**Kick-off: six-axis industrial robot arm, 80 kg payload**

Our integration customers load machine tools, palletise, grind and weld with parts too heavy for our present range. They need a floor-mounted six-axis robot arm. We plan 300 a year. The control cabinet is a separate project.

**Work**
- Payload 80 kg, its centre of mass up to 150 mm in front of the tool flange and 150 mm off its axis.
- Nominal reach 2,200 mm from the base axis to the wrist centre.
- A full circle round the base. It must also pass over the top to serve a machine 1,400 mm behind the base axis without turning the base.
- Wrist bend at least 100° each way.
- Top speeds of at least 110°/s at base and shoulder, 90°/s at the elbow and 140°/s at the three wrist axes.
- Repeatability 0.1 mm.

**Interfaces**
- Tools to ISO 9409-1-100-6-M8: six M8 on 100 mm, an 8 mm dowel, centring diameters 125 and 63 mm.
- M20 floor anchors. The foot stands on a 700 mm square pad; cable connections may overhang behind.
- Supply 380 V three-phase, 6 kW mean.
- For grippers: 24 V signals and two 6 mm air lines at 6 bar, brought out on the arm beyond the shoulder.

**Limits**
- Arm mass no more than 850 kg.
- Indoor halls with dust, coolant splash and grinding grit: IP54, and IP65 at the wrist.
- ISO 10218-1: the arm holds its pose when power fails, and the three main axes have mechanical stops that hold at rated load and top speed.
- After a shutdown it must still know its position.

**Shop**
We mill, turn, grind, cut and bend sheet, weld, paint and assemble. Suppliers offer castings in iron, steel and light alloy, forgings, extrusions, mouldings, gear cutting, heat treatment, drives and cable sets.

**Design reasoning**

**1. What each axis has to hold**

Stretched level, the load's 785 N hangs 0.90 + 1.05 + 0.20 = 2.15 m from the shoulder axis at the flange: 1,690 N m. With the links, and the load out in front of the flange, I estimate 4,620 N m at J2. At the wrist the load's lever is √(350² + 150²) = 381 mm, so 299 N m, plus about 28 N m for the wrist's own 24 kg. J1 carries no weight in torque but turns about 970 kg m².

**2. An open chain, one-sided at shoulder and elbow**

The shoulder axis lies 250 mm forward and 657 mm up. The upper arm is 900 mm long, and the forearm runs 200 mm above the elbow axis, 1,030 mm to the wrist centre.

- A parallel link would put the elbow motor low, but it reaches its dead point within 180° of travel. I want 275°, to fold down in front and pass over the top.
- A balancer would relieve J2. By my estimate the reducer holds the load alone, so I leave it out.
- A fork at the shoulder needs a second bearing in line and a wall where the arm folds. Reducers with their own main bearings let the arm pass beside the cheek, 160° forwards and 70° back.

**3. Six bought cycloidal reducers, three motor sizes**

A plain planetary gear would need separate main bearings. The chosen units include them and bear twice their rated torque while speeding up.

| Axis | Needs, N m | Motor gives through gearing | Reducer rated | Top speed, °/s |
|---|---|---|---|---|
| J1 | to accelerate | 5,840 | 3,100 | 127.5 |
| J2 | 4,620 | 5,960 | 4,900 | 127.5 |
| J3 | about 1,700 | 2,150 | 2,000 | 104 |
| J4 | 327 | 520 | 480 | 177 |
| J5 | 327 | 589 | 400 | 155 |
| J6 | 118 | 459 | 340 | 187 |

J2's motor, for example, gives 48 N m × 141 × 0.88. J1's 6,200 N m peak could give 6,200 / 970 = 6.4 rad/s², so at full load and reach the controller's limit of 8 m/s² at the flange comes first. Each motor has a spring-applied brake; J2's holds 72 × 141 = 10,150 N m, J3's 20 × 171 = 3,420 N m and each wrist axis's at least 960 N m. The large motors give rated torque only to 1,500 rpm, so top speed is for short moves.

**4. Wrist motors behind the elbow**

Two 8 kg motors at the wrist would add about 16 × 9.81 × 1.05 = 165 N m at J2, leaving 2% of its rating, and would take cables through J4. Instead all three sit behind the elbow. J5 is driven by a tube inside the forearm and J6 by a shaft inside that tube, each through 40:50 spur gears and then mitre gears at the wrist centre. J6 goes on through three side gears and a second mitre pair.

The price is coupling: the controller must turn the J5 and J6 motors when J4 moves, and J6's when J5 moves. J6's five meshes also have play, about 0.032 rad together, and its six splines 6 × 0.02 / 5.4 = 0.022 rad. Behind 77:1 that is 0.0007 rad, or 0.11 mm at 150 mm off the axis. Every gear set is therefore lapped with its mates, and shims set the mitre gears.

**5. Cables up the middle of the base**

A motor on the J1 axis would force the cables outside, to wrap round a full turn. I set it 110 mm aside, with 22:88 gears onto a hollow reducer. Nine lines rise through a lined steel tube in a 50 mm bundle. Each of the first three joints twists a free length: 180° over 1.2 m at J1 (150°/m), 115° over 1 m at J2 and 138° over 1 m at J3. The cable is rated for 180°/m. No cable crosses J4.

A bracket on the elbow carries the user socket and two air unions. Two lithium cells on a hatch in the base lid keep the encoders' turn counts.

**6. Stops that allow a full circle**

A fixed 24 mm post against a 30 mm pin at 262 mm radius would cost 54 / 262 rad, or 12°. So J1's pin meets a dog that swings 15° each way onto polyurethane pads. The S355 tongue is the weak link: in a runaway it should bend before the castings crack, though they may dent where pin and pivot sit. But full load at top speed brings ½ × 970 × 2.23² = 2,400 J. At 355 MPa × 54 × 24² / 4 = 2,760 N m the tongue would fold 50°, and the pin slips off its tip at about 40°. Tongue and pin must both be thicker, as the pin already yields at about the load that folds the tongue, and the dog must swing further to keep the full circle; by how much has to be worked out with the load on pivot and castings.

J2 has two polyurethane buffers, 50 × 72 × 40 mm, on a block cast on the turret. J3 has two on a steel block with two round dowels. All act 2° past the range. J4 to J6 have software limits only.

**7. Ductile iron castings**

At 300 a year, sand castings suit these hollow links. Welded boxes would need many seams and still all the machined seats. Aluminium has about 40% of iron's stiffness.

The upper arm has 11 mm walls and the forearm 7 to 9 mm. At the forearm's root the payload makes 785 × 1.014 = 796 N m; over 79,000 mm³ that is 10 MPa, so stiffness and casting set the wall. Sand casting asks for 1.2° of draft, cored openings and about 4 mm of stock on machined faces.

The foot is 600 mm wide with eight M20 anchors. An 11,000 N m tilt towards a corner pulls about 8 kN on the worst.

**8. Keeping grease in and grit out**

Lip seals run at the turning joints, with O-rings under reducer flanges, the wrist motors and the wrist cover. Two seals at the tube's mitre gear part the wrist's grease from the forearm.

**Making**
- Iron links, pedestal and collar: sand cast, machined, painted. Our boring head ends at 100 mm, so wider milled reducer and motor seats are ground.
- Seal ring: sand-cast aluminium, milled.
- Spur gears: 16MnCr5, turned, hobbed, case-hardened; lapping is bought out. Mitre gears have milled teeth.
- Shafts, carriers, pins and tool flange: turned steel.
- Lid, hub covers and brackets: laser cut, bent where needed.
- Wrist cover and harness clamp: milled aluminium.
- Buffers: sawn polyurethane. Cable guides: turned acetal.
- Bought: motors, reducers, bearings, seals, connectors, harness.

**Assembly and service**
1. Base: cable tube, stop dog, J1 reducer, seal ring, centre gear.
2. Turret, harness clamp, pedestal and J1 motor; J2 reducer, upper arm, J2 motor.
3. On the bench: forearm on the J4 reducer with both shafts, into the elbow; wrist motors, J3 reducer and motor. Then the elbow goes onto the arm.
4. Wrist housing, tilting body, J5 and J6 reducers, flange, side gears, cover.
5. Harness, drawn in finished from the elbow down, through both hub covers; then lid and hatch.
6. Grease, set the zeros with gauge pins and keys, calibrate.

Wrist motors come out with their gears: 84 mm passes the 95 mm seat. J5's gear has to slide through the teeth of J6's shaft gear on the way, so the shafts are turned until the teeth line up. The J2 and J3 motors' end screws are reached through the arm's hubs. Each motor takes its brake with it, so the links it holds are first slung or propped. The cells change with the lid in place.

**Check against the brief**
- Payload: holding torque is tightest at J2, with 94% of the rating. On estimated masses that isn't proof: they must be worked out from the model, and over 4,900 N m J2 needs a larger reducer or the balancer. At speed, J4's bearings see an estimated 2,340 of 2,400 N m and J1's 11,000 of 11,500, and only if the controller limits acceleration. To be tested, and the ratings confirmed with the supplier.
- Reach: 250 + 900 + 1,049 = 2,199 mm; meets the nominal 2,200, 1 mm under.
- Over the top: −250 + 900 sin 70° + 1,049 = 1,645 mm behind, against 1,400; met.
- Full circle: ±180°; met as drawn, and the stronger J1 stop must keep it. Wrist bend: ±110°, against 100°; met.
- Speeds: met on all six axes at the motors' 3,000 rpm, on short moves (table in section 3, against 110, 90 and 140°/s). Lifting the full load at full reach is to be tested: at 110°/s J2 needs about 10 kW from a 7.5 kW motor. The supplier must first confirm 37 N m at 2,590 rpm for short moves, or the motor must grow.
- Repeatability: to be tested; play is the risk. J6's 0.11 mm and the J1 gears' 0.14 / 88 / 35.25 × 2,399 = 0.11 mm at the flange each exceed 0.1 mm if a pose is approached from both sides. Teeth and splines must fit closer, or the controller must always approach from one side.
- Tool interface: met. The flange has the six M8, the dowel hole, a 125 mm spigot 8 mm high and a 63 mm recess. With a plain 132 mm disc standard tools would need an adapter, and a ring of M6 on 120 mm would leave no room for the spigot. J6's two zero slots notch the spigot's edge 4.5 mm deep and run on into the 132 mm disc behind it, as further in they would all but meet the dowel hole.
- Anchors and foot: M20, 600 mm on a 700 mm pad; met.
- Supply: 380 V met; 6 kW mean to be tested.
- Gripper services: met, at the elbow, with a 24 V socket and two 6 mm unions for 10 bar.
- Mass: 722 kg specified. My link estimates add up to 775 kg. Both are under 850; weighing decides.
- IP54 and IP65: to be tested.
- ISO 10218-1: the brakes hold the pose by calculation. J1's stop is missed as drawn, by the sum in section 6; all stops to be tested, above all J1's dog in a runaway.
- Position after shutdown: to be tested.

The model that follows doesn't yet have the stronger J1 stop. That holds up its release, because the arm could swing past its stop.

design.py (build123d, millimetres) builds the pieces and their assembly, and ends with product, the parts list, where each made piece names the folder of its shop programs. Its other words: bodies: what moves as one, the first standing still; joins: how the copies of a body hold; joints: a tree, each at 0 in the pose drawn; stops: copies that meet at the end of a range; couples: gears, screws, belts and cables; followers: pushed along until they touch; cables: drawn only; order: each copy with the way it comes from, and how far; show: about six seconds of the product at work; stands: false if it is held, hung or bolted down; mounted: what a wall, door or bench holds; pushed: stays until it is moved on; carries: the load of its use; yearly: how many are made in a year; spec: the ratings, loads, sizes and flows of such a product; drives: what moves each axis; tools: tool points with their payload; tolerances: datums, sizes and fits that matter, by piece. Part 1 of 5:

FILE: design.py
"""Six-axis industrial robot arm, 80 kg payload, 2200 reach."""

import functools
import math
from collections import namedtuple

from build123d import *


# ---------------------------------------------------------------- kinds of feature
# A place across an axis is (y, z) for X, (x, z) for Y and (x, y) for Z; mouth, end and floor are measured along it.
Holes = namedtuple("Holes", "kind axis at d mouth end pitch", defaults=[0])  # drilled, blind, sunk, reamed, blind reamed, tapped or tapped through
Seat = namedtuple("Seat", "axis d mouth floor at lead keep", defaults=[(0, 0), 0, 0])  # a machined round face or bore, its lead-in, and the spigot that it leaves
Groove = namedtuple("Groove", "axis bore cord face way at", defaults=[(0, 0)])  # for an O-ring in a flat face
Slot = namedtuple("Slot", "start end mouth floor")  # sunk along z, between the centres of its round ends
Flat = namedtuple("Flat", "at face")  # on a rim, looking towards -x
Buffer = namedtuple("Buffer", "size taps floor")  # a block of 95 Shore A polyurethane on z = 0, the threads under it, and what lies under its screws' heads
Gland = namedtuple("Gland", "bore cord middle")  # for an O-ring round a spigot
Turned = namedtuple("Turned", "start steps bores grooves recesses noses", defaults=[(), (), (), (0, 0)])  # steps and bores: (diameter, up to z); grooves outside, recesses inside: (diameter, from z, to z); noses: long lead-ins at its start, outside and inside
Spur = namedtuple("Spur", "module teeth start end")
Mitre = namedtuple("Mitre", "teeth front back")  # its apex is the piece's origin
Key = namedtuple("Key", "width length shaft_depth hub_depth")  # DIN 6885 A
Keyway = namedtuple("Keyway", "bore key start end")  # broached in a hub, towards +x
Spline = namedtuple("Spline", "start end")  # hobbed on a stem or broached in a hub; a tooth of the stem points to +x
Clip = namedtuple("Clip", "d thick groove slot lug back")  # DIN 471 and DIN 472
Bearing = namedtuple("Bearing", "bore outside width")
Motor = namedtuple("Motor", "flange body length cap cap_length notch plate pilot circle screw shaft shaft_length collar key end_screw grams sockets")
Socket = namedtuple("Socket", "d height station turn foot")  # on a motor: the plug's size, and where it stands
Fitting = namedtuple("Fitting", "thread pitch head height length nut nut_height")  # through a panel, with its lock nut
PanelSocket = namedtuple("PanelSocket", "shell cap height length flange thick spacing")  # on a square flange with four screws
Angle = namedtuple("Angle", "width height foot fixings screw clip")  # bent from sheet: its foot's screws, and where a cable clip is bolted to its upright
Dowel = namedtuple("Dowel", "d length")  # ISO 2338 m6, or a diamond pin
Screws = namedtuple("Screws", "d length places")  # ISO 4762, class 12.9
Reducer = namedtuple("Reducer", "case carrier input")  # each a Turned and its holes; z = 0 is the carrier's face; discs, pins and bearings lie undrawn inside


def ring(d, count, first=0, about=(0, 0), step=None):
    """Places on a bolt circle."""
    turns = [math.radians(first + k * (step or 360 / count)) for k in range(count)]
    return [(about[0] + d / 2 * math.cos(t), about[1] + d / 2 * math.sin(t)) for t in turns]


def polar(radius, angle, about=(0, 0)):
    return ring(2 * radius, 1, angle, about)[0]


def square(side, about=(0, 0)):
    return ring(side * math.sqrt(2), 4, 45, about)


def wedge(angles, radii, inset, about=(0, 0)):
    """The corners of a block between two rays, its sides set in from them."""
    return [polar(inset, angle + 90 * way, polar(radius, angle, about)) for angle, way in zip(angles, (1, -1)) for radius in radii[::way]]


def dowel_hole(dowel, axis, at, face, way):
    """For half of a dowel that clocks a joint face; its floor keeps the dowel from walking."""
    return Holes("blind reamed", axis, [at], dowel.d, face, face + way * (dowel.length / 2 + 0.4))


def zero_hole(axis, at, mouth, way):
    """For a gauge pin, which enters both links of a joint only at its zero."""
    return Holes("blind reamed", axis, [at], GAUGE_PIN, mouth, mouth + way * GAUGE_DEPTH)


def zero_slot(d, angle, face, way):
    """In the rim of a link. One key lies in the slots of both links only when the joint stands at its zero."""
    return Slot(polar(d / 2 - KEY_SLOT_DEPTH, angle), polar(d / 2 + KEY_SLOT_DEPTH, angle), face, face + way * KEY_SLOT_LENGTH)


def stop_seat(radius, angle, looks, lean):
    """For a face of the upper arm, when it leans so far: where the foot of its buffer lies, and the way that the buffer looks."""
    return polar(J2_BUFFER.size[2], looks - lean, polar(radius, angle - lean, SHOULDER)), looks - lean + 180


def spline_steps(d, spline):
    """The steps of a stem that ends in a spline and a nose for its circlip."""
    return [(d, spline.start - SPLINE_RUN_OUT / 2), (SPLINE_TIP, spline.end), (CLIP_10.d, spline.end + SPLINE_NOSE)]


def spline_grooves(spline):
    """The hob's run-out, and the circlip's groove."""
    return [(SPLINE_NECK, spline.start - SPLINE_RUN_OUT, spline.start), (CLIP_10.groove, spline.end, spline.end + CLIP_10.slot)]


def gland_groove(gland):
    return gland.bore, gland.middle - 0.7 * gland.cord, gland.middle + 0.7 * gland.cord


def case_groove(pilot, face):
    """In a reducer's flange, between its pilot and its screws."""
    return Groove("Z", pilot + 5, 2, face, -1)


# ---------------------------------------------------------------- axes and pose
SHOULDER = (-250, 657)  # J2, forward of J1 and above the floor
ARM_LENGTH, ELBOW_OFFSET, FOREARM_LENGTH, TOOL_LENGTH = 900, 200, 1030, 200
ARM_LEAN, FOREARM_RISE, WRIST_BEND = 29.4, 31.6, 88
PAYLOAD = 80
J2_RANGE, J3_TRAVEL, J3_FOLDED, J5_RANGE = (-160, 70), 275, -85, 110  # J2 from upright; J3 from the forearm square to the arm
OVERRUN = 2  # from the ends of the first three ranges to their buffers

# ---------------------------------------------------------------- shop sizes
DRAFT = 1.2
SLOPE, LEAST_SLOPE = math.tan(math.radians(DRAFT)), math.tan(math.radians(1))
STOCK, MOST_STOCK = 4, 5.9  # on machined faces of castings; the most is at the parting of a long drafted face
LEAD, BORE_LEAD = 0.5, 0.8  # chamfers on turned edges and on milled seats
SMALLEST_BORE = 10  # narrower holes are left as drilled
PLAY, PRESS = 0.04, 0.04  # off a spigot or shaft that slides in, as the h7 spigots of motors and reducers do; on one that is pressed
WIDE_PLAY, WIDE_PRESS = 0.16, 0.09  # the same for the seal ring and the cable tube, whose seats are circle milled
# Every seat of a motor or reducer is H7. Those over 100, beyond the boring head, are milled small and ground
RING_GRIP, SEAL_GRIP = 0.01, 0.08  # interference of a bearing's turning ring, and of a lip seal's case
RUNNING = 0.2  # between the turning parts of a bought unit
PITCH = {3: 0.5, 4: 0.7, 5: 0.8, 6: 1, 8: 1.25, 10: 1.5, 12: 1.75, 14: 2, 16: 2}
CLEAR = {3: 3.4, 4: 4.5, 5: 5.5, 6: 6.6, 8: 9, 10: 11, 12: 13.5, 14: 15.5, 16: 17.5}
HEAD = {3: 5.5, 4: 7, 5: 8.5, 6: 10, 8: 13, 10: 16, 12: 18, 14: 21, 16: 24}
HEXAGON = {3: 2.5, 4: 3, 5: 4, 6: 5, 8: 6, 10: 8, 12: 10, 14: 12, 16: 14}
SINK = {5: 10, 6: 11, 8: 15, 14: 24, 16: 26}
PLUG, SMALL_PLUG = (16, 1.5, 10, 8), (10, 1, 8, 5)  # DIN 906 grease plugs: thread, pitch, length, socket
# After hardening the flanks of every gear are lapped with its mate, at a gear cutter's, and the set is kept together
BACKLASH, LAP, PRESSURE_ANGLE = 0.07, 0.01, 20  # off each gear's teeth when finished, and what the lapping takes from a flank
MITRE_MODULE, MITRE_BACKLASH, MITRE_ADDENDUM, MITRE_DEDENDUM = 2.5, 0.08, 0.8, 1.2  # stub teeth with a round root

# An involute spline, centred on its flanks, joins each 12 mm stem to its hub; a brake stop of 12.5 N m presses half of its flanks with 21 MPa.
# It is kept out of the gears' hard case. It has the stock hob's full-depth teeth in place of the stub teeth of DIN 5480
SPLINE_MODULE, SPLINE_TEETH, SPLINE_SHIFT, SPLINE_PLAY = 0.4, 27, 0.375, 0.02
SPLINE_D, SPLINE_TIP, SPLINE_BORE = 12, SPLINE_MODULE * (SPLINE_TEETH + 2 + 2 * SPLINE_SHIFT), 10.6  # the roots of the hub's teeth, the tips of the stem's, and the tips of the hub's
SPLINE_NECK, SPLINE_RUN_OUT, SPLINE_NOSE = 10, 5.5, 2.5
KEY_4, KEY_6, KEY_10 = Key(4, 16, 2.5, 1.8), Key(6, 28, 3.5, 2.8), Key(10, 50, 5, 3.3)
CLIP_10, CLIP_12, CLIP_30 = Clip(10, 1, 9.6, 1.1, 3.3, 1.8), Clip(12, 1, 11.5, 1.1, 3.3, 1.8), Clip(30, 1.5, 28.6, 1.6, 5, 3.5)
CLIP_40, CLIP_45, CLIP_75 = Clip(40, 1.75, 37.5, 1.85, 6, 4.4), Clip(45, 1.75, 42.5, 1.85, 6.7, 4.7), Clip(75, 2.5, 78, 2.65, 7.8, 6.6)
CLIP_26, CLIP_47 = Clip(26, 1.2, 27.2, 1.3, 4.5, 2.8), Clip(47, 1.75, 49.5, 1.85, 6.4, 4.4)
B6000, B6001, B6801, B6804 = Bearing(10, 26, 8), Bearing(12, 28, 8), Bearing(12, 21, 5), Bearing(20, 32, 7)
B6906, B6908, B6009 = Bearing(30, 47, 9), Bearing(40, 62, 12), Bearing(45, 75, 16)
SEAL_35, SEAL_50, SEAL_60, SEAL_370 = Bearing(35, 52, 7), Bearing(50, 68, 8), Bearing(60, 80, 8), Bearing(370, 410, 20)
SEAL_18, SEAL_32, SEAL_45 = Bearing(18, 24, 4), Bearing(32, 45, 7), Bearing(45, 62, 7)  # at the elbow on the centre shaft and on the drive tube, and at J5's support
SOCKET_SEAL, NECK_SEAL = Bearing(18, 28, 7), Bearing(45, 75, 8)  # inside and round the tube mitre: they shut the wrist's grease off from the forearm
HK5020 = Bearing(50, 58, 20)  # a drawn cup needle bearing
SHIM_12, SHIM_45 = Bearing(12, 16, 0.5), Bearing(45, 55, 0.5)  # behind each mitre gear, picked from 0.3 to 0.6 thick to set its backlash
DOWEL_5, DOWEL_8, DOWEL_10, DOWEL_12 = Dowel(5, 12), Dowel(8, 16), Dowel(10, 24), Dowel(12, 24)
# A dowel beside a pilot is a diamond pin, its lands across the radius: it clocks the joint, and goes in with the two holes 0.17 nearer or further apart
DIAMOND_PINS = (DOWEL_5, DOWEL_8, DOWEL_10)
DIAMOND_GRIP, DIAMOND_PLAY, DIAMOND_LAND, DIAMOND_FLANK = 0.01, 0.08, 0.2, 30  # on its shank, off its head, a land's width as a share of the diameter, and the angle of the relief
# The zeros are set with a 6 key in two slots (J1, J6), with one pin through both links (J2, J3, J4), and with a two-pin bar across the joint (J5)
GAUGE_PIN, GAUGE_DEPTH, LONG_GAUGE_PIN = 6, 9, 10
KEY_SLOT_WIDTH, KEY_SLOT_DEPTH, KEY_SLOT_LENGTH = 6, 5, 15
ZERO_PLATE, ZERO_SCREWS, ZERO_NOTCH = (36, 14, 1), (-13, 13), 1.5  # on cheek and hub; the notches show J2's zero by eye
BUNDLE_D, TRUNK_D = 50, 36  # all lines through J1; those that go on to the elbow
P_CLIP_WIDTH, P_CLIP_WALL, P_CLIP_TAB, P_CLIP_SCREW, P_CLIP_EDGE = 15, 3, 2, 6, 7  # DIN 3016, rubber lined
P_CLIP_NUT = (P_CLIP_SCREW, 10, 5.2)  # ISO 4032
BONDED_SEALS = {6: Bearing(6.7, 11, 1), 8: Bearing(8.7, 14, 1)}  # under the end screws, which pass into the grease

# ---------------------------------------------------------------- servo motors, each with brake and absolute encoder
MOTOR_180 = Motor(176, 172, 302, 100, 48, 28, 18, 114.3, 200, 12, 35, 79, 0, KEY_10, 8, 35000, (Socket(44, 44, 170, 0, 86), Socket(24, 24, 328, 270, 50)))
MOTOR_130 = Motor(130, 128, 260, 72, 45, 21, 12, 110, 145, 8, 22, 58, 0, KEY_6, 6, 14000, (Socket(32, 38, 110, 0, 64), Socket(24, 24, 175, 0, 64)))
MOTOR_110 = Motor(110, 110, 202, 66, 44, 17, 12, 95, 130, 8, 19, 55, 20, KEY_6, 6, 8000, (Socket(32, 38, 102, 0, 55), Socket(24, 24, 172, 0, 55)))
PILOT_HEIGHT, PILOT_DEPTH, SOCKET_HEIGHT, SOCKET_WALL, SOCKET_PITCH = 4, 5, 12, 3, 1.5
ENCODER_SHAFT, END_TAP_DEPTH = 10, 19
TIE_HEAD = (0.06, 0.025)  # the heads of the rear shield's screws, as shares of the motor's width

# ---------------------------------------------------------------- base
FOOT, FOOT_CORNER, FOOT_WAIST, FOOT_ROOT, FOOT_TOE, FOOT_DATUM = 300, 250, 249, 100, 142, -298
FLANGE_TOP, PAD_TOP, PAD_START, PAD_INNER = 26, 34, 163, 258
BODY_SQUARE, BODY_CORNER, BODY_D = 490, 165, 452
SKIRT = [(FLANGE_TOP, 497, 153), (32, 491, 162), (44, 485, 169)]  # blends the body into the foot: height, size, corner
DECK, DECK_LAND, DECK_UNDER, DECK_LAND_D, DECK_CORE_D, BASE_WALL = 255, 260, 222, 392, 46, 18
BOX_LOW, BOX_TOP, BOX_WALL, BOX_END, LID_STOCK = 12, 225, 14, 446, 3
BOX_NECK, BOX_HEAD, BOX_FLARE, BOX_BLEND = 90, 158, (362, 404), 36
POST_X, POST_OUTER, POST_TOP, PLINTH_TOP = (325, 405), 86, 310, 240
DOG_PIVOT, DOG_SEAT, DOG_BOSS, DOG_FOOT_D, DOG_FOOT_TOP = (400, 0), 246, 58, 80, 242
SLAB_X, SLAB_UNDER = (320, 438), 190  # under the box's roof, it ties the posts to the pivot
CORNERS = [(1, 1), (-1, 1), (-1, -1), (1, -1)]
FOOT_PAD = [(FOOT - 1, PAD_START), (FOOT - 1, FOOT_CORNER - 1), (FOOT_CORNER - 1, FOOT - 1), (PAD_START, FOOT - 1), (PAD_START, PAD_INNER), (PAD_INNER, PAD_START)]
J1_CARRIER_D, J1_CARRIER_CIRCLE, J1_PILOT_D, J1_CASE_CIRCLE, TUBE_FOOT_D = 290, 240, 310, 340, 68
BASE_LAND = Seat("Z", DECK_LAND_D + 20, DECK_LAND + STOCK, DECK_LAND)
BASE_RING_SEAT = Seat("Z", BODY_D + 24, DECK_LAND, DECK, lead=BORE_LEAD, keep=DECK_LAND_D - 2 * WIDE_PLAY)
BASE_CARRIER_SEAT = Seat("Z", J1_CARRIER_D, DECK_LAND, DECK, lead=BORE_LEAD)
BASE_TUBE_SEAT = Seat("Z", TUBE_FOOT_D, DECK, DECK_UNDER + 7, lead=BORE_LEAD)
BASE_GUIDE_BORE = Seat("Z", 60, BASE_TUBE_SEAT.floor, DECK_UNDER - 1)
BASE_DOG_FACE = Seat("Z", DOG_BOSS + 6, DOG_SEAT + STOCK, DOG_SEAT, DOG_PIVOT)
FLOOR_HOLE_D, FLOOR_PLATE_D, FLOOR_THICK = 300, 352, 3  # closed from below by a plate on a gasket
BASE_FLOOR_RECESS = Seat("Z", FLOOR_PLATE_D + 4, -STOCK, 11)
BASE_FLOOR_TAPS = Holes("tapped", "Z", ring(330, 8, 22.5), 5, BASE_FLOOR_RECESS.floor, BASE_FLOOR_RECESS.floor + 9)
BASE_ANCHORS = Holes("drilled", "Z", [(sx * x, sy * y) for sx, sy in CORNERS for x, y in ((276, 215), (215, 276))], 22, PAD_TOP, 0)  # for M20 floor anchors
BASE_DOWELS = Holes("reamed", "Z", square(514), 16, PAD_TOP, 0)
BASE_JACKS = Holes("tapped through", "Z", square(452), 10, PAD_TOP, 0)
BASE_CARRIER_TAPS = Holes("tapped through", "Z", ring(J1_CARRIER_CIRCLE, 12, 15), 16, DECK, DECK_UNDER - 1)
BASE_RING_TAPS = Holes("tapped", "Z", ring(432, 6, 30), 6, DECK, DECK - 14)
BASE_DOG_BORE = Seat("Z", 36, DOG_SEAT, SLAB_UNDER - 1, DOG_PIVOT, LEAD)
BASE_DOWEL = dowel_hole(DOWEL_10, "Z", (J1_CARRIER_CIRCLE / 2, 0), DECK, -1)
J1_ZERO_ANGLE = 60
RING_DOWEL_R = (BODY_D + DECK_LAND_D) / 4
BASE_RING_DOWEL, RING_DOWEL = [dowel_hole(DOWEL_8, "Z", polar(RING_DOWEL_R, J1_ZERO_ANGLE), DECK, way) for way in (-1, 1)]
# J1's grease goes in at the turret and leaves under the reducer: through the carrier's openings, round a sump, and out at the base's front
SUMP_CIRCLE, DRAIN_LEVEL, DRAIN_MOUTH = 176, 238, -229
BASE_SUMP = Seat("Z", SUMP_CIRCLE + 20, DECK, DECK - 4, keep=SUMP_CIRCLE - 20)
BASE_DRAIN = Holes("tapped", "X", [(0, DRAIN_LEVEL)], PLUG[0], DRAIN_MOUTH, DRAIN_MOUTH + 16, PLUG[1])
BASE_DRAIN_WAYS = [Holes("blind", "X", BASE_DRAIN.at, PLUG[0] - PLUG[1], DRAIN_MOUTH, 8 - SUMP_CIRCLE / 2),
                   Holes("blind", "Z", [(-SUMP_CIRCLE / 2, 0)], PLUG[0] - PLUG[1], BASE_SUMP.floor, DRAIN_LEVEL)]
WEEP_D, WEEP_AT, GUTTER = 4, (120, 0), (16, 3)  # condensation leaves through the floor plate and a gutter under the foot
LID_MIDDLE = (BOX_LOW + BOX_TOP) / 2
LID_SCREWS = [(y, s * (BOX_TOP - BOX_LOW - BOX_WALL) / 2) for y in (-126, -42, 42, 126) for s in (-1, 1)] + ring(297, 2)
BASE_LID_TAPS = Holes("tapped", "X", [(y, LID_MIDDLE + z) for y, z in LID_SCREWS], 5, BOX_END, BOX_END - 12)
EARTH_AT, EARTH_BOSS_D, EARTH_FACE = (-112, 55), 22, 415  # a boss in the box, left bare
BASE_EARTH_TAP = Holes("tapped", "X", [EARTH_AT], 6, EARTH_FACE, EARTH_FACE - 13)
RING_TERMINAL_HOLE = 6.4  # hole in the ring
RING_TERMINAL_B = 12  # ring's outer diameter
RING_TERMINAL_T = 1  # ring thickness
RING_TERMINAL_F = 13  # from the stud's axis to the sleeve
RING_TERMINAL_H = 13.5  # sleeve length
RING_TERMINAL_BARREL = 5.6  # barrel's outer diameter; its bore is BARREL - 2 T
RING_TERMINAL_BARRELL = 6.2  # barrel length
RING_TERMINAL_SLEEVE = 6.7  # sleeve diameter before crimping
SPRING_WASHER_OD = 9.9  # outer diameter, greatest
SPRING_WASHER_S = 1.6  # thickness, pressed flat
SPRING_WASHER_B = 1.6  # width of the section
PLAIN_WASHER = Bearing(6.4, 12, 1.6)  # ISO 7089: lifts each earth lug's sleeve off its casting

RING_TOP, RING_STEP, RING_SEAL_FLOOR, RING_SCREW_SEAT = 321, 290, 300, 305
RING_BORE = Seat("Z", DECK_LAND_D, DECK, RING_SEAL_FLOOR, lead=BORE_LEAD)
RING_SEAL_SEAT = Seat("Z", SEAL_370.outside, RING_TOP, RING_SEAL_FLOOR, lead=BORE_LEAD)
RING_UPPER = Seat("Z", BODY_D + 24, RING_TOP, RING_STEP, lead=LEAD, keep=BODY_D - 2)
RING_LOWER = Seat("Z", BODY_D + 24, DECK, RING_STEP + 1, lead=1.5, keep=BODY_D)
RING_HOLES = Holes("drilled", "Z", BASE_RING_TAPS.at, CLEAR[6], RING_SCREW_SEAT, DECK)
RING_SINKS = Holes("sunk", "Z", BASE_RING_TAPS.at, SINK[6], RING_TOP, RING_SCREW_SEAT)
RING_ZERO = zero_slot(RING_UPPER.keep, J1_ZERO_ANGLE, RING_TOP, -1)
GUIDE_LOW, GUIDE_TOP, TUBE_TOP = DECK_UNDER - 10, BASE_TUBE_SEAT.floor + 3, 399
CABLE_GUIDE = Turned(GUIDE_LOW, [(BASE_GUIDE_BORE.d - 0.5, BASE_TUBE_SEAT.floor), (TUBE_FOOT_D - 1, GUIDE_TOP)], [(BUNDLE_D, GUIDE_TOP)], noses=(0, 3))  # caught under the tube, it keeps the cables off the steel
CABLE_TUBE = Turned(GUIDE_TOP, [(TUBE_FOOT_D + WIDE_PRESS, DECK), (SEAL_60.bore, TUBE_TOP)], [(BUNDLE_D + 4, TUBE_TOP)])
LINER_WALL, LINER_TOP = 1.5, TUBE_TOP + 1  # it stands on the guide and reaches past the steel's edge, with room to grow under the turning clamp
LANES = [(14, (16.5, 3)), (7, (1, -4)), (14, (-10, -14)), (7, (8, -17)), (20, (0, 13)), (14, (-16.5, 3)), (6, (14, 16.5)), (6, (-14, 16.5)), (5, (17, -11))]  # each cable and air line through J1: its diameter and place

# J1's stop. The pin swings the dog until its buffer lies on a post, and bears on the tongue. The tongue's tip then lies in the pin's track, so it can't
# be cammed aside, and the pin coming round the other way swings it back. The drive's peak torque (26 kN) leaves all of it elastic. In a runaway the
# soft tongue bends at 55 to 74 kN, but folds so far that the pin slips off its tip: both must be thicker
DOG_REACH, DOG_TONGUE, DOG_HUB, DOG_HEIGHT, DOG_SWING = 156, 24, 58, 54, 15
DOG_BODY, DOG_BODY_END, DOG_TAPER, DOG_FILLET = 34, 78, 8, 8.5
DOG_SINK = Seat("Z", 48, DOG_HEIGHT, DOG_HEIGHT - 7)
DOG_BORE = Seat("Z", BASE_DOG_BORE.d + 2, DOG_SINK.floor, -1, lead=LEAD)
DOG_PIN = Turned(SLAB_UNDER - DOG_SEAT, [(BASE_DOG_BORE.d + PRESS, 0), (DOG_BORE.d - 2 * PLAY, DOG_SINK.floor + 0.5), (DOG_SINK.d - 2, DOG_HEIGHT)])
J1_BUFFER, J1_BUFFER_AT = Buffer((42, 42, 16), Holes("tapped", "Z", [(0, 0)], 5, 0, -11), 3), (-57, 25)  # on each side of the dog
POST_FOOT_Z = BOX_TOP - 2
POST_FACE = DOG_BODY / 2 + J1_BUFFER.size[2] - SLOPE * (DOG_SEAT + J1_BUFFER_AT[1] - J1_BUFFER.size[1] / 2 - POST_FOOT_Z)  # at its foot, from the middle of the swung dog
STOP_PIN_AT, STOP_PIN_D, STOP_PIN_DEPTH = (-262, 0), 30, 60
FLARE_R, FLARE_LEAN, FLARE_TOP, FLARE_RUN_OUT = 34, 7.7, 450, (160, 65)  # the leg's foot flares out round the pin, and runs out across the leg's front: length, angle
SET_SCREW, SET_SCREW_AT, PIN_GROOVE_D = (8, PITCH[8], 12, 4), 50, 26  # ISO 4026, in a groove: the pin slides into its seat
STOP_PIN = Turned(-58, [(STOP_PIN_D - PLAY, STOP_PIN_DEPTH)], grooves=[(PIN_GROOVE_D, SET_SCREW_AT - 4.5, SET_SCREW_AT + 4.5)])
STOP_PIN_TAP = Holes("tapped", "Z", [(0, 0)], 10, STOP_PIN.start, STOP_PIN.start + 15)  # for a puller

LID_THICK, LID_SIZE = 12, (2 * BOX_HEAD - 6, BOX_TOP - BOX_LOW)  # thick enough for blind threads
GASKET_THICK, GASKET_GAP = 2, 1.6  # free, and squeezed
LID_HOLES = Holes("drilled", "Z", LID_SCREWS, CLEAR[5], LID_THICK, 0)
INLET_AT, INLET_FLANGE, INLET_CUTOUT, INLET_SCREWS = (-62, 0), (43, 140), (35, 112), (32, 130)  # size 24 B bulkhead housings
INLET_FOOT, INLET_HEIGHT, INLET_INSERT = 4, 29, (33, 108, 18)
BOARD_SIZE, BOARD_THICK, BOARD_AT, BOARD_HOLES, BOARD_STAND, BOARD_OUTLET = (70, 90), 1.6, (80, 0), (60, 80), 10, (-25, -30)
LID_INLET_TAPS = Holes("tapped", "Z", [(y + sx * INLET_SCREWS[0] / 2, sy * INLET_SCREWS[1] / 2) for y in INLET_AT for sx, sy in CORNERS], 4, LID_THICK, LID_THICK - 8)
BOARD_FIXINGS = [(sx * BOARD_HOLES[0] / 2, sy * BOARD_HOLES[1] / 2) for sx, sy in CORNERS]
CELL_HOLDERS = [(-26, 22), (-26, 2)]  # plus ends
HOLDER_PEGS = [(x + u, y + v) for x, y in CELL_HOLDERS for u, v in ((2.75, 6), (49.25, -6))]
HATCH_SIZE, HATCH_OPENING = (104, 124), (76, 96)  # the board comes out on it, so that the cells are changed with the lid in place
HATCH_HOLES = Holes("drilled", "Z", [(sx * 45, sy * 55) for sx, sy in CORNERS], CLEAR[4], LID_THICK, 0)
HATCH_BOARD_TAPS = Holes("tapped", "Z", BOARD_FIXINGS, 3, 0, 8)
LID_HATCH_TAPS = LID_INLET_TAPS._replace(at=[(BOARD_AT[0] + u, BOARD_AT[1] + v) for u, v in HATCH_HOLES.at])
LID_ANGLE, LID_ANGLE_AT = Angle(68, 160, 28, [(x, 19) for x in (-24, 0, 24)], 4, (16, 148)), (-12, -60)  # holds the harness's fixed end
LID_ANGLE_TAPS = Holes("tapped", "Z", [(LID_ANGLE_AT[0] + x, LID_ANGLE_AT[1] - y) for x, y in LID_ANGLE.fixings], LID_ANGLE.screw, 0, 8)

# ---------------------------------------------------------------- turret
TURRET_LOW, TURRET_TOP, TURRET_EDGE, TURRET_SEAT, TURRET_ROOF = 323, 403, 20, 400, 382
TURRET_HOLLOW = (188, 212)  # a ring cored from below
APRON_TOP, LEG_FRONT, LEG_REAR, LEG_BLEND, LEG_RIM, LEG_WEB = 352, -255, -88, 190, 22, (36, 60)
CHEEK_D, CHEEK_FACE, CHEEK_BACK, RECESS_D, RECESS_FLOOR, CHEEK_WALL = 342, -20, 128, 304, 3, 28
J1_PINION_TEETH, J1_GEAR_TEETH, GEAR_MODULE = 22, 88, 2
J1_MOTOR_ANGLE, J1_MOTOR_FACE = 266, 486
J1_MOTOR_AT = polar(GEAR_MODULE * (J1_PINION_TEETH + J1_GEAR_TEETH) / 2, J1_MOTOR_ANGLE)
PEDESTAL_D, PEDESTAL_PLATE, PEDESTAL_CORNER, PEDESTAL_SPIGOT = 128, 18, 14, 76
J2_OUTPUT, J2_FLANGE_SEAT, J2_PILOT_D, J2_CASE_CIRCLE, J2_CARRIER_D = 152, 102, 276, 304, 253
TURRET_PILOT = Seat("Z", J1_PILOT_D, TURRET_LOW, TURRET_LOW + 17, lead=BORE_LEAD)
TURRET_PEDESTAL_FACE = Seat("Z", PEDESTAL_D + 2, TURRET_TOP + 1, TURRET_SEAT, J1_MOTOR_AT)
TURRET_PEDESTAL_BORE = Seat("Z", PEDESTAL_SPIGOT, TURRET_SEAT, TURRET_ROOF - 2, J1_MOTOR_AT, BORE_LEAD)
TURRET_TUBE_SEAL = Seat("Z", SEAL_60.outside, TURRET_TOP + 1, TURRET_SEAT - 9)
TURRET_TUBE_HOLE = Seat("Z", SEAL_60.bore + 6, TURRET_TUBE_SEAL.floor, TURRET_ROOF - 1)
TURRET_HOLES = Holes("drilled", "Z", [at for first, count in ((197, 3), (303, 4), (353, 4), (43, 5)) for at in ring(J1_CASE_CIRCLE, count, first, step=10)], CLEAR[14], TURRET_SEAT, TURRET_LOW)
TURRET_SPOTS = [Seat("Z", SINK[14], TURRET_TOP + 1, TURRET_SEAT, at) for at in TURRET_HOLES.at]
TURRET_PEDESTAL_TAPS = Holes("tapped", "Z", ring(98, 4, 45, J1_MOTOR_AT), 8, TURRET_SEAT, TURRET_ROOF - 4)
TURRET_PORTS = Holes("tapped through", "Z", [(-98, -62), (98, 62)], PLUG[0], TURRET_TOP, TURRET_ROOF - 1, PLUG[1])
TURRET_PIN_BORE = Seat("Z", STOP_PIN_D, TURRET_LOW, TURRET_LOW + STOP_PIN_DEPTH, STOP_PIN_AT, LEAD)
TURRET_DOWEL = dowel_hole(DOWEL_10, "Z", (-J1_CASE_CIRCLE / 2, 0), TURRET_LOW, 1)
TURRET_PIN_TAP = Holes("tapped through", "X", [(0, TURRET_LOW + SET_SCREW_AT)], SET_SCREW[0], STOP_PIN_AT[0] - 29, STOP_PIN_AT[0] - STOP_PIN_D / 2 + 1)
TURRET_ZERO = zero_slot(BODY_D, J1_ZERO_ANGLE, TURRET_LOW, 1)
EYE_PLUG, EYE_PLUG_COLLAR = (20, 1.5, 14, 10), (25, 4)  # DIN 908: closes the thread for the eye that lifts the turret
TURRET_EYE_TAP = Holes("tapped", "Z", [polar(J1_CASE_CIRCLE / 2, 229)], EYE_PLUG[0], TURRET_TOP, TURRET_TOP - 18, EYE_PLUG[1])
# The harness clamp roofs the cable tube, on a gasket. Its saddle squeezes the bung round all nine lines, which shuts the slits and makes the lines turn with the turret
CLAMP_D, CLAMP_FLAT, CLAMP_FLANGE, CLAMP_HEIGHT = 122, -44, 6, 16  # its flat passes the pedestal
JAW_WIDTH, JAW_REACH, JAW_GAP, JAW_CHAMFER, JAW_SCREWS = 92, 40, 2, 22, 79
BUNG_D, BUNG_THICK, BUNG_GRIP = 66, 15, 0.88  # free; its holes are that share of their cables
CLAMP_SOCKET = Seat("Z", BUNG_D - 2, CLAMP_HEIGHT, 1.5)
CLAMP_BORE = Seat("Z", BUNDLE_D + 2, CLAMP_SOCKET.floor, -1)
TURRET_CLAMP_LAND = Seat("Z", CLAMP_D + 2, TURRET_TOP + 1, TURRET_SEAT)
TURRET_CLAMP_TAPS = Holes("tapped", "Z", ring(106, 4, step=60) + ring(106, 2, 225, step=90), 5, TURRET_SEAT, TURRET_SEAT - 10)
CLAMP_HOLES = Holes("drilled", "Z", TURRET_CLAMP_TAPS.at, CLEAR[5], CLAMP_FLANGE, 0)
JAW_TAPS = Holes("tapped", "Y", ring(JAW_SCREWS, 2, about=(0, (CLAMP_FLANGE + CLAMP_HEIGHT) / 2)), 5, -JAW_GAP / 2, -JAW_GAP / 2 - 11)
SADDLE_THICK = CLAMP_HEIGHT - CLAMP_FLANGE
SADDLE_HOLES = Holes("drilled", "Y", ring(JAW_SCREWS, 2, about=(0, SADDLE_THICK / 2)), CLEAR[5], JAW_REACH, JAW_GAP / 2)
CHEEK_MOTOR_PILOT = Seat("Y", MOTOR_180.pilot, 0, PILOT_DEPTH, SHOULDER, BORE_LEAD)
CHEEK_SEAL_SEAT = Seat("Y", SEAL_50.outside, PILOT_DEPTH, 20, SHOULDER, BORE_LEAD)
CHEEK_SHAFT_HOLE = Seat("Y", SEAL_50.bore + 6, CHEEK_SEAL_SEAT.floor, CHEEK_WALL + 1, SHOULDER)
CHEEK_FLANGE_SEAT = Seat("Y", 327, CHEEK_BACK + 1, J2_FLANGE_SEAT, SHOULDER)
CHEEK_PILOT = Seat("Y", J2_PILOT_D, J2_FLANGE_SEAT, J2_FLANGE_SEAT - 18, SHOULDER, BORE_LEAD)
CHEEK_MOTOR_TAPS = Holes("tapped through", "Y", ring(MOTOR_180.circle, 4, 45, SHOULDER), 12, 0, CHEEK_WALL + 1)
CHEEK_CASE_TAPS = Holes("tapped", "Y", ring(J2_CASE_CIRCLE, 16, 11.25, SHOULDER), 12, J2_FLANGE_SEAT, J2_FLANGE_SEAT - 22)
CHEEK_PORTS = Holes("tapped through", "Y", ring(238, 2, 90, SHOULDER), PLUG[0], RECESS_FLOOR, CHEEK_WALL + 1, PLUG[1])
CHEEK_DOWEL = dowel_hole(DOWEL_10, "Y", polar(J2_CASE_CIRCLE / 2, 0, SHOULDER), J2_FLANGE_SEAT, -1)
CHEEK_FLAT = Flat((92, SHOULDER[1]), SHOULDER[0] - CHEEK_D / 2 + 2.5)
POST_ANGLE, POST_AT = Angle(40, 84, 36, [(-12, 24), (12, 24)], 6, (0, 48)), (-41, 150)  # the harness post
TURRET_EARTH_TAP = Holes("tapped", "Z", [(50, 110)], 6, TURRET_TOP, TURRET_TOP - 12)  # in a spot left bare
TURRET_POST_TAPS = Holes("tapped", "Z", [(POST_AT[0] - y, POST_AT[1] + x) for x, y in POST_ANGLE.fixings], POST_ANGLE.screw, TURRET_TOP, TURRET_TOP - 12)

PEDESTAL_HEIGHT = J1_MOTOR_FACE - TURRET_SEAT
PEDESTAL_RECESS = PEDESTAL_HEIGHT - 14
NEEDLE_SEAT, CUP_PRESS = -4, 0.05  # the pinion's own bearing, 39 over its teeth
PEDESTAL_BORES = [(HK5020.outside - 4, NEEDLE_SEAT), (HK5020.outside - CUP_PRESS, NEEDLE_SEAT + HK5020.width), (SEAL_50.bore + 10, PEDESTAL_RECESS - SEAL_50.width), (SEAL_50.outside, PEDESTAL_RECESS),
                  (MOTOR_180.pilot, PEDESTAL_HEIGHT)]
PEDESTAL_FOOT, PEDESTAL_GLAND = -10, Gland(PEDESTAL_SPIGOT - 4, 2.5, -5)
PEDESTAL_HOLES = Holes("drilled", "Z", [(x - J1_MOTOR_AT[0], y - J1_MOTOR_AT[1]) for x, y in TURRET_PEDESTAL_TAPS.at], CLEAR[8], PEDESTAL_RECESS, 0)
PEDESTAL_MOTOR_TAPS = Holes("tapped through", "Z", ring(MOTOR_180.circle, 4, 45), 12, PEDESTAL_HEIGHT, PEDESTAL_HEIGHT - PEDESTAL_PLATE - 1)
PEDESTAL_PORT = Holes("tapped", "Y", [(0, 16)], PLUG[0], -PEDESTAL_D / 2, -PEDESTAL_D / 2 + 14, PLUG[1])
PEDESTAL_PORT_WAY = Holes("drilled", "Y", [(0, PEDESTAL_BORES[1][1] + 4)], 5, PEDESTAL_PORT.end, -HK5020.bore / 2)  # leads the grease in over the bearing

J1_GEAR_LOW, J1_GEAR_SPIGOT = 356, 76
J1_GEAR_RIM = Spur(GEAR_MODULE, J1_GEAR_TEETH, 0, 22)
J1_GEAR = Turned(0, [(GEAR_MODULE * (J1_GEAR_TEETH + 2), J1_GEAR_RIM.end)], [(J1_GEAR_SPIGOT, 14), (112, J1_GEAR_RIM.end)])
J1_GEAR_HOLES = Holes("drilled", "Z", ring(96, 6), CLEAR[6], 14, 0)
PINION_DROP = 8  # from the motor's face to the pinion's hub
J1_PINION_RIM = Spur(GEAR_MODULE, J1_PINION_TEETH, 98, J1_MOTOR_FACE - PINION_DROP - J1_GEAR_LOW)
J1_PINION_KEYWAY, J1_PINION_HUB = Keyway(MOTOR_180.shaft, MOTOR_180.key, 0, 54), PEDESTAL_HEIGHT - PINION_DROP - NEEDLE_SEAT
J1_PINION = Turned(0, [(SEAL_50.bore, J1_PINION_HUB), (GEAR_MODULE * (J1_PINION_TEETH + 2), J1_PINION_RIM.end)],
                   [(MOTOR_180.shaft, MOTOR_180.shaft_length - PINION_DROP), (CLEAR[8], 113), (SINK[8], J1_PINION_RIM.end)], [(36, J1_PINION_HUB, J1_PINION_RIM.start)],
                   [(42, J1_PINION_KEYWAY.end, J1_PINION_KEYWAY.end + 5)])  # each blind keyway runs out into a recess

# ---------------------------------------------------------------- upper arm: along it, half its width, inner side, outer side
ARM_ROWS = [(0, 142, 158, 272), (90, 138, 158, 276), (185, 127, 161, 285), (333, 106, 176, 302), (480, 92, 191, 313),
            (600, 87, 195, 314), (749, 92, 183, 298), (830, 99, 174, 282), (900, 105, 170, 272)]
ARM_PARTING, ARM_WALL, ARM_EDGE = 235, 11, 22
ARM_HOLE_D, ARM_HOLE_AT = 120, (0, 430)
HUB_OUTER, ARM_DATUM, COVER_THICK = 282, -142, 4
GROMMET_HOLE, GROMMET_BORE, GROMMET_LIP = 44, 36, (52, 2.2)
J3_OUTPUT, J3_FLANGE_SEAT, J3_PILOT_D, J3_CARRIER_D = 162, 120, 210, 190
J3_FLANGE_D, J3_CASE_CIRCLE = 255, 236
Hub = namedtuple("Hub", "at d face carrier_d output relief_d pocket_d floor circle screw ports cover_d cover_circle")
J2_HUB = Hub((0, 0), 290, 146, J2_CARRIER_D, J2_OUTPUT, 150, 236, 192, 200, 16, 100, 276, 260)
J3_HUB = Hub((0, ARM_LENGTH), 216, 157, J3_CARRIER_D, J3_OUTPUT, 92, 166, 194, 136, 12, 60, 204, 189)
LUG_R, LUG_ANGLE, LUG_WIDTH, LUG_FACE = (180, 210), 106, 30, 132
LUG_HOLE = Holes("blind", "X", [(LUG_FACE + 11, 188)], 10, -76, -48)
GUSSET_R, GUSSET_END, GUSSET_FACE = (180, 204), 62, (136, 162)  # behind the lug, it runs out along the cheek
RIB_R, RIB_FACE = (155, 183), 144
SEAT_PAD = [(0, 268), (118, 268), (160, 290), (0, 290)]  # keeps 14 of wall under the elbow cover's seat: radius, y
ARM_DOWELS = [dowel_hole(DOWEL_10, "Y", polar(hub.circle / 2, 0, hub.at), hub.output, 1) for hub in (J2_HUB, J3_HUB)]
SHOULDER_FLAT = Flat((214, 0), 2 - J2_HUB.d / 2)
ZERO_LUG_D, ZERO_LUG_FACE = 28, 150  # its pin enters the free half of the dowel's hole in the reducer's flange
SHOULDER_ZERO = Holes("reamed", "Y", [(J2_CASE_CIRCLE / 2, 0)], LONG_GAUGE_PIN, ARM_PARTING, ZERO_LUG_FACE)
J3_ZERO_AT = (139, 295)  # radius and angle: through both walls of the arm into the elbow's rim
ARM_J3_ZERO = Holes("blind reamed", "Y", [polar(*J3_ZERO_AT, J3_HUB.at)], LONG_GAUGE_PIN, 294.5, 179)
ARM_BOSS_D, ARM_BOSS_FACE, ARM_CLIP_SPAN = 22, 288, 70  # inside the outer wall, reached through the hole: two for cable clips, and one left bare for the earth
ARM_CLIP_TAPS = Holes("tapped", "Y", [(TRUNK_D / 2 + P_CLIP_WALL + P_CLIP_EDGE, ARM_HOLE_AT[1] + s * ARM_CLIP_SPAN / 2) for s in (-1, 1)], P_CLIP_SCREW, ARM_BOSS_FACE, ARM_BOSS_FACE + 12)
ARM_EARTH_TAP = Holes("tapped", "Y", [(-44, ARM_HOLE_AT[1])], 6, ARM_BOSS_FACE, ARM_BOSS_FACE + 12)

# J2's stop is a block cast on the turret's leg, behind the cheek. The arm's front flank meets one buffer, and an ear on its rear flank the other.
# Each takes the 1,800 J of a loaded swing at full speed, at about 200 kN
J2_BUFFER = Buffer((50, 72, 40), Holes("tapped", "Z", [(0, -20), (0, 20)], 6, 0, -14), 8)
J2_BUFFER_Y, J2_STOP_Y, J2_SEAT_HALF, J2_STOP_FOOT = 219, (50, 255), 28, APRON_TOP + 4
EAR_ANGLE, EAR_R, EAR_TIP, EAR_ROOT = 33, (130, 236), 16, (110, 220)
J2_SEATS = [stop_seat(224, 124.5, 172.5, J2_RANGE[0] - OVERRUN), stop_seat(208, EAR_ANGLE, EAR_ANGLE - 90, J2_RANGE[1] + OVERRUN)]
FLANK_PAD = [(130, 100), (106, 135), (93, 235), (110, 270), (150, 270), (150, 100)]
# J3's stop is a steel block on the elbow's flat side, on two dowels and four screws. The ends of the arm's rib pass between its flanges
# onto a buffer on either side of its web. Each takes 300 J, at about 50 kN
J3_STOP_ANGLE, J3_STOP_FLANGES, J3_STOP_WIDTH, J3_STOP_THICK, J3_STOP_WEB, J3_STOP_CORNER = 140, ((129, 148), (186, 205)), 54, 34, 13, 5
J3_BUFFER, J3_BUFFER_AT = Buffer((28, 30, 24), Holes("tapped through", "Z", [(0, 5)], 5, 0, -J3_STOP_WEB), 6), (167, 18)
RIB_RAYS = (J3_STOP_ANGLE - J3_FOLDED + OVERRUN, J3_STOP_ANGLE + 360 - J3_FOLDED - J3_TRAVEL - OVERRUN)  # where the block's middle lies at either end
J3_STOP_SINKS = Holes("sunk", "Z", [(sum(flange) / 2, v) for flange in J3_STOP_FLANGES for v in (-17.5, 17.5)], SINK[8], J3_STOP_THICK, J3_STOP_THICK - 9)
J3_STOP_HOLES = Holes("drilled", "Z", J3_STOP_SINKS.at, CLEAR[8], J3_STOP_SINKS.end, 0)
J3_STOP_DOWELS = Holes("reamed", "Z", [(sum(flange) / 2, 0) for flange in J3_STOP_FLANGES], DOWEL_12.d, J3_STOP_THICK, 0)

# ---------------------------------------------------------------- elbow: its origin is where J4 leaves the gear case
CASE_STATION, CASE_LENGTH = 795, 121  # stations are measured back from the wrist centre
CASE_NEAR, CASE_FAR, CASE_TOP, CASE_BOTTOM, CASE_SIDE = -118, 140, 140, -125, 111
CASE_ROOM = ((28, 105), (-110, 126), (-117, 122))  # x, y and z of the gear room
STOP_PAD = ((62, 105), 114, (-117, -49))  # in the gear room, under the stop block's screws: x, its face, z
J3_AT = (FOREARM_LENGTH - CASE_STATION, -ELBOW_OFFSET)
DRUM_D, DRUM_RIM, DRUM_FACE_D, DRUM_FACE, J3_MOTOR_FACE, DRUM_FLOOR = 296, 85, 226, 36, 30, 54
WEB_POCKET, WEB_POCKET_FLOOR = [(34, -146, 6), (103, -146, 6), (88, -218, 6)], 68
WEB_RIB, WEB_RIB_TOP, WEB_RIB_FOOT = 28, -52, 50
MOTOR_GEAR_TEETH, WRIST_GEAR_TEETH = 40, 50  # the long shafts then run to 2,400 rpm
J4_PINION_TEETH, J4_GEAR_TEETH = 22, 68
WRIST_MOTOR_ANGLES = {"J4": 20, "J5": 132, "J6": 228}
WRIST_MOTORS = {name: polar(GEAR_MODULE * (MOTOR_GEAR_TEETH + WRIST_GEAR_TEETH) / 2, angle) for name, angle in WRIST_MOTOR_ANGLES.items()}
J4_PILOT_D, J4_CASE_CIRCLE, J4_CARRIER_CIRCLE, J4_OUTPUT, J4_SPIGOT, MOTOR_CORE_D = 176, 200, 132, 724, 110, 50
J4_BODY_D, J4_CARRIER_D = 184, 166  # its main bearings fill the collar
REAR_FACE_LIMIT = (14, -34)  # the rear face is milled before this y and above this z
ELBOW_J4_PILOT = Seat("X", J4_PILOT_D, 0, 13, lead=BORE_LEAD)
ELBOW_BEARING_SEAT = Seat("X", B6804.outside, CASE_ROOM[0][1] - 1, 112, lead=2)
ELBOW_BEARING_RELIEF = Seat("X", B6804.outside - 4, ELBOW_BEARING_SEAT.floor, 115.5)
ELBOW_MOTOR_PILOTS = [Seat("X", MOTOR_110.pilot, CASE_LENGTH, CASE_ROOM[0][1] - 1, at, BORE_LEAD) for at in WRIST_MOTORS.values()]

ELBOW_MOTOR_GROOVES = [Groove("X", 100, 2, CASE_LENGTH, -1, at) for at in WRIST_MOTORS.values()]
ELBOW_MOTOR_TAPS = Holes("tapped", "X", [at for centre in WRIST_MOTORS.values() for at in ring(MOTOR_110.circle, 4, 45, centre)], 8, CASE_LENGTH, CASE_ROOM[0][1] - 3)
ELBOW_COLLAR_TAPS = Holes("tapped", "X", ring(J4_CASE_CIRCLE, 8, 22.5), 8, 0, 19)
ELBOW_PORT = Holes("tapped through", "Y", [(60, 44)], PLUG[0], CASE_NEAR, CASE_ROOM[1][0] + 3, PLUG[1])
ELBOW_DRAIN = Holes("tapped through", "Y", [(42, -100)], PLUG[0], CASE_FAR, CASE_ROOM[1][1] - 8, PLUG[1])
DRUM_MOTOR_PILOT = Seat("Y", MOTOR_130.pilot, J3_MOTOR_FACE, J3_MOTOR_FACE + PILOT_DEPTH, J3_AT, BORE_LEAD)
DRUM_SEAL_SEAT = Seat("Y", SEAL_35.outside, DRUM_MOTOR_PILOT.floor, 48, J3_AT, BORE_LEAD)
DRUM_SHAFT_HOLE = Seat("Y", SEAL_35.bore + 7, DRUM_SEAL_SEAT.floor, DRUM_FLOOR + 1, J3_AT)
DRUM_FLANGE_SEAT = Seat("Y", J3_FLANGE_D + 2, CASE_FAR, J3_FLANGE_SEAT, J3_AT)
DRUM_PILOT = Seat("Y", J3_PILOT_D, J3_FLANGE_SEAT, J3_FLANGE_SEAT - 16, J3_AT, BORE_LEAD)
DRUM_MOTOR_TAPS = Holes("tapped through", "Y", ring(MOTOR_130.circle, 4, 45, J3_AT), 8, J3_MOTOR_FACE, DRUM_FLOOR + 1)
DRUM_CASE_TAPS = Holes("tapped", "Y", ring(J3_CASE_CIRCLE, 12, 15, J3_AT), 10, J3_FLANGE_SEAT, J3_FLANGE_SEAT - 18)
DRUM_PORTS = Holes("tapped through", "Y", ring(166, 2, 180, J3_AT, 90), PLUG[0], DRUM_FACE, DRUM_FLOOR + 1, PLUG[1])
ELBOW_STOP_TAPS = Holes("tapped", "Y", [polar(v, J3_STOP_ANGLE + 90, polar(u, J3_STOP_ANGLE, J3_AT)) for u, v in J3_STOP_HOLES.at], 8, CASE_FAR, CASE_FAR - 18)
ELBOW_STOP_DOWELS = [dowel_hole(DOWEL_12, "Y", polar(u, J3_STOP_ANGLE, J3_AT), CASE_FAR, -1) for u, _ in J3_STOP_DOWELS.at]
DRUM_DOWEL = dowel_hole(DOWEL_10, "Y", polar(J3_CASE_CIRCLE / 2, 0, J3_AT), J3_FLANGE_SEAT, -1)
ELBOW_DOWEL = dowel_hole(DOWEL_8, "X", (J4_CASE_CIRCLE / 2, 0), 0, 1)
DRUM_ZERO = Holes("blind reamed", "Y", [polar(*J3_ZERO_AT, J3_AT)], LONG_GAUGE_PIN, CASE_FAR, CASE_FAR - 13)

BRACKET_AT, BRACKET_SIZE, BRACKET_THICK, BRACKET_FOOT = (62, -10), (112, 140, 62), 2, 24  # length, width, height
BRACKET_SCREWS = [(sx * 41, sy * 52) for sx, sy in CORNERS]
BRACKET_WINDOW, BRACKET_ACCESS = (116, 34), 12
USER_SOCKET_AT, AIR_AT = 36, (-14, -44)
USER_SOCKET, AIR_UNION = PanelSocket(25, 28, 22, 18, 35, 2.5, 26), Fitting(12, 1, 16, 10, 18, 15, 2.5)
SOCKET_NUT = (3, 5.5, 2.4)  # ISO 4032
JUNCTION_AT, JUNCTION_SIZE, JUNCTION_SCREWS, JUNCTION_EAR = (62, 101), (80, 66, 48), 96, 3
ELBOW_EARTH_TAP = Holes("tapped", "Z", [(46, 10)], 6, CASE_TOP, CASE_TOP - 10)  # under the bracket
ELBOW_TOP_TAPS = Holes("tapped", "Z", [(BRACKET_AT[0] + x, BRACKET_AT[1] + y) for x, y in BRACKET_SCREWS] + ring(JUNCTION_SCREWS, 2, 0, JUNCTION_AT), 5, CASE_TOP, CASE_TOP - 10)

# the gear room's three planes, from the front: J4, J5, J6
J4_PLANE, J5_PLANE, J6_PLANE, FACE_WIDTH = 42, 62, 87, 14
WRIST_GEAR_D = GEAR_MODULE * (WRIST_GEAR_TEETH + 2)
MOTOR_COLLAR = CASE_LENGTH - MOTOR_110.collar
MOTOR_GEAR_RIM = Spur(GEAR_MODULE, MOTOR_GEAR_TEETH, 0, FACE_WIDTH)
MOTOR_GEAR = Turned(0, [(GEAR_MODULE * (MOTOR_GEAR_TEETH + 2), FACE_WIDTH), (34, MOTOR_COLLAR - J5_PLANE)], [(MOTOR_110.shaft, MOTOR_COLLAR - J5_PLANE)])
J4_PINION_RIM = Spur(GEAR_MODULE, J4_PINION_TEETH, 0, FACE_WIDTH)
J4_PINION = Turned(0, [(GEAR_MODULE * (J4_PINION_TEETH + 2), FACE_WIDTH), (34, MOTOR_COLLAR - J4_PLANE)], [(MOTOR_110.shaft, MOTOR_COLLAR - J4_PLANE)])
END_WASHER = Turned(0, [(28, 4)], [(CLEAR[6], 4)])
J4_GEAR_START, J4_GEAR_SPIGOT, J4_GEAR_END = 25, 44, J4_PLANE + FACE_WIDTH
J4_BEARING_AT = 41
J4_CLIP = J4_BEARING_AT + B6906.width
J4_GEAR_RIM = Spur(GEAR_MODULE, J4_GEAR_TEETH, J4_PLANE, J4_GEAR_END)
J4_GEAR = Turned(J4_GEAR_START, [(78, J4_PLANE), (GEAR_MODULE * (J4_GEAR_TEETH + 2), J4_GEAR_END)],
                 [(J4_GEAR_SPIGOT, J4_GEAR_START + 6), (42, J4_BEARING_AT), (B6906.outside - RING_GRIP, J4_GEAR_END)], recesses=[(CLIP_47.groove, J4_CLIP, J4_CLIP + CLIP_47.slot)])
J4_GEAR_HOLES = Holes("drilled", "Z", ring(62, 6), CLEAR[5], J4_GEAR_END, J4_GEAR_START)
TUBE_GEAR_RIM = Spur(GEAR_MODULE, WRIST_GEAR_TEETH, J5_PLANE, J5_PLANE + FACE_WIDTH)
GEAR_SPACER = Turned(J4_CLIP, [(35, J4_CLIP + 3)], [(B6906.bore + 0.2, J4_CLIP + 3)])  # reaches the bearing's inner ring inside the circlip, so that the gear's hub can be thick
TUBE_GEAR = Turned(GEAR_SPACER.steps[0][1], [(44, J5_PLANE), (WRIST_GEAR_D, TUBE_GEAR_RIM.end)], [(B6906.bore, TUBE_GEAR_RIM.end)])
SHAFT_GEAR_RIM = Spur(GEAR_MODULE, WRIST_GEAR_TEETH, J6_PLANE, J6_PLANE + FACE_WIDTH)
SHAFT_GEAR_END = ELBOW_BEARING_SEAT.floor
SHAFT_BEARING_AT, SHAFT_GEAR_SPLINE = SHAFT_GEAR_END - B6804.width, Spline(J6_PLANE + 9, SHAFT_GEAR_END)
SHAFT_GEAR = Turned(J6_PLANE, [(WRIST_GEAR_D, SHAFT_GEAR_RIM.end), (23, SHAFT_BEARING_AT), (B6804.bore + RING_GRIP, SHAFT_GEAR_END)],
                    [(SPLINE_D, SHAFT_GEAR_SPLINE.start), (SPLINE_BORE, SHAFT_GEAR_END)])

# ---------------------------------------------------------------- forearm and wrist housing, as stations
COLLAR_D, COLLAR_ENDS = 224, (712, 780)
COLLAR = Turned(COLLAR_ENDS[0], [(COLLAR_D, COLLAR_ENDS[1])], [(J4_PILOT_D - 2, J4_OUTPUT), (J4_BODY_D, COLLAR_ENDS[1])])
COLLAR_SINKS = Holes("sunk", "Z", ELBOW_COLLAR_TAPS.at, SINK[8], COLLAR_ENDS[0], COLLAR_ENDS[0] + 9)
COLLAR_HOLES = Holes("drilled", "Z", ELBOW_COLLAR_TAPS.at, CLEAR[8], COLLAR_ENDS[0], COLLAR_ENDS[1])
COLLAR_DOWEL = dowel_hole(DOWEL_8, "Z", (-J4_CASE_CIRCLE / 2, 0), COLLAR_ENDS[1], -1)
J4_ZERO_AT = (COLLAR_ENDS[0] + J4_OUTPUT) / 2  # through the collar's lip into the forearm
COLLAR_ZERO = Holes("reamed", "X", [(0, J4_ZERO_AT)], GAUGE_PIN, COLLAR_D / 2, COLLAR.bores[0][0] / 2 - 1)
ROOT_D, ROOT_START, TUBE_D, TUBE_WALL = 170, 664, (96, 120), 7
WRIST_FLANGE_D, WRIST_CIRCLE, WRIST_FLANGE, WRIST_SPIGOT = 140, 118, (127, 148, 168), (90, 5)
CLAMP_BOSSES, CLAMP_BOSS_D, CLAMP_BOSS_RISE, CLAMP_BOSS_FOOT = (352, 508), 22, 11, 46
FOREARM_FRONT_SEAT = Seat("X", WRIST_SPIGOT[0], WRIST_FLANGE[1], WRIST_FLANGE[1] + WRIST_SPIGOT[1] + 6.5, lead=LEAD)
TUBE_GUIDE = Turned(FOREARM_FRONT_SEAT.floor - 6, [(WRIST_SPIGOT[0] - 0.2, FOREARM_FRONT_SEAT.floor)], [(SEAL_32.bore + 1, FOREARM_FRONT_SEAT.floor)])  # centres the drive tube until the wrist is on
FOREARM_ROOT_SEAT = Seat("X", J4_SPIGOT, J4_OUTPUT, J4_OUTPUT - 6, lead=LEAD)
FOREARM_WRIST_TAPS = Holes("tapped through", "X", ring(WRIST_CIRCLE, 8, 22.5), 8, WRIST_FLANGE[1], WRIST_FLANGE[2] + 1)
FOREARM_ROOT_TAPS = Holes("tapped", "X", ring(J4_CARRIER_CIRCLE, 8, 22.5), 8, J4_OUTPUT, J4_OUTPUT - 18)
FOREARM_ROOT_DOWEL = dowel_hole(DOWEL_8, "X", (J4_CARRIER_CIRCLE / 2, 0), J4_OUTPUT, -1)
FOREARM_FRONT_DOWEL, HOUSING_FLANGE_DOWEL = [dowel_hole(DOWEL_8, "X", (WRIST_CIRCLE / 2, 0), WRIST_FLANGE[1], way) for way in (1, -1)]
FOREARM_ZERO = zero_hole("Y", (J4_ZERO_AT, 0), ROOT_D / 2, -1)

NECK_D, HOUSING_NEAR, HOUSING_FAR, DISC_D, DISC_CONE = 96, -44, 49, 132, (14, 38)
NOSE_D, NOSE_CONE = 84, (-34, -26)  # the housing narrows at its near end, where the tilting body's boss swings by
J5_CARRIER_CIRCLE, J5_CASE_CIRCLE, J6_CASE_CIRCLE, TOOL_CIRCLE = 96, 145, 142, 100
MITRE_ROOM_D, CARRIER_PILOT, NECK_SHOULDER = 66, 46, 42
NECK_CLIP = NECK_SHOULDER + 2 * B6009.width
NECK_SEAL_END = NECK_CLIP + CLIP_75.slot + NECK_SEAL.width
HOUSING_REDUCER_BORE = Seat("Y", MITRE_ROOM_D, HOUSING_FAR, 20, lead=BORE_LEAD)
HOUSING_CARRIER_FACE = Seat("Y", 63, -NECK_D / 2 - 4, HOUSING_NEAR)
HOUSING_CARRIER_BORE = Seat("Y", CARRIER_PILOT, HOUSING_NEAR, -22, lead=LEAD)
HOUSING_REDUCER_TAPS = Holes("tapped", "Y", ring(J5_CARRIER_CIRCLE, 6, 30), 8, HOUSING_FAR, HOUSING_FAR - 12)
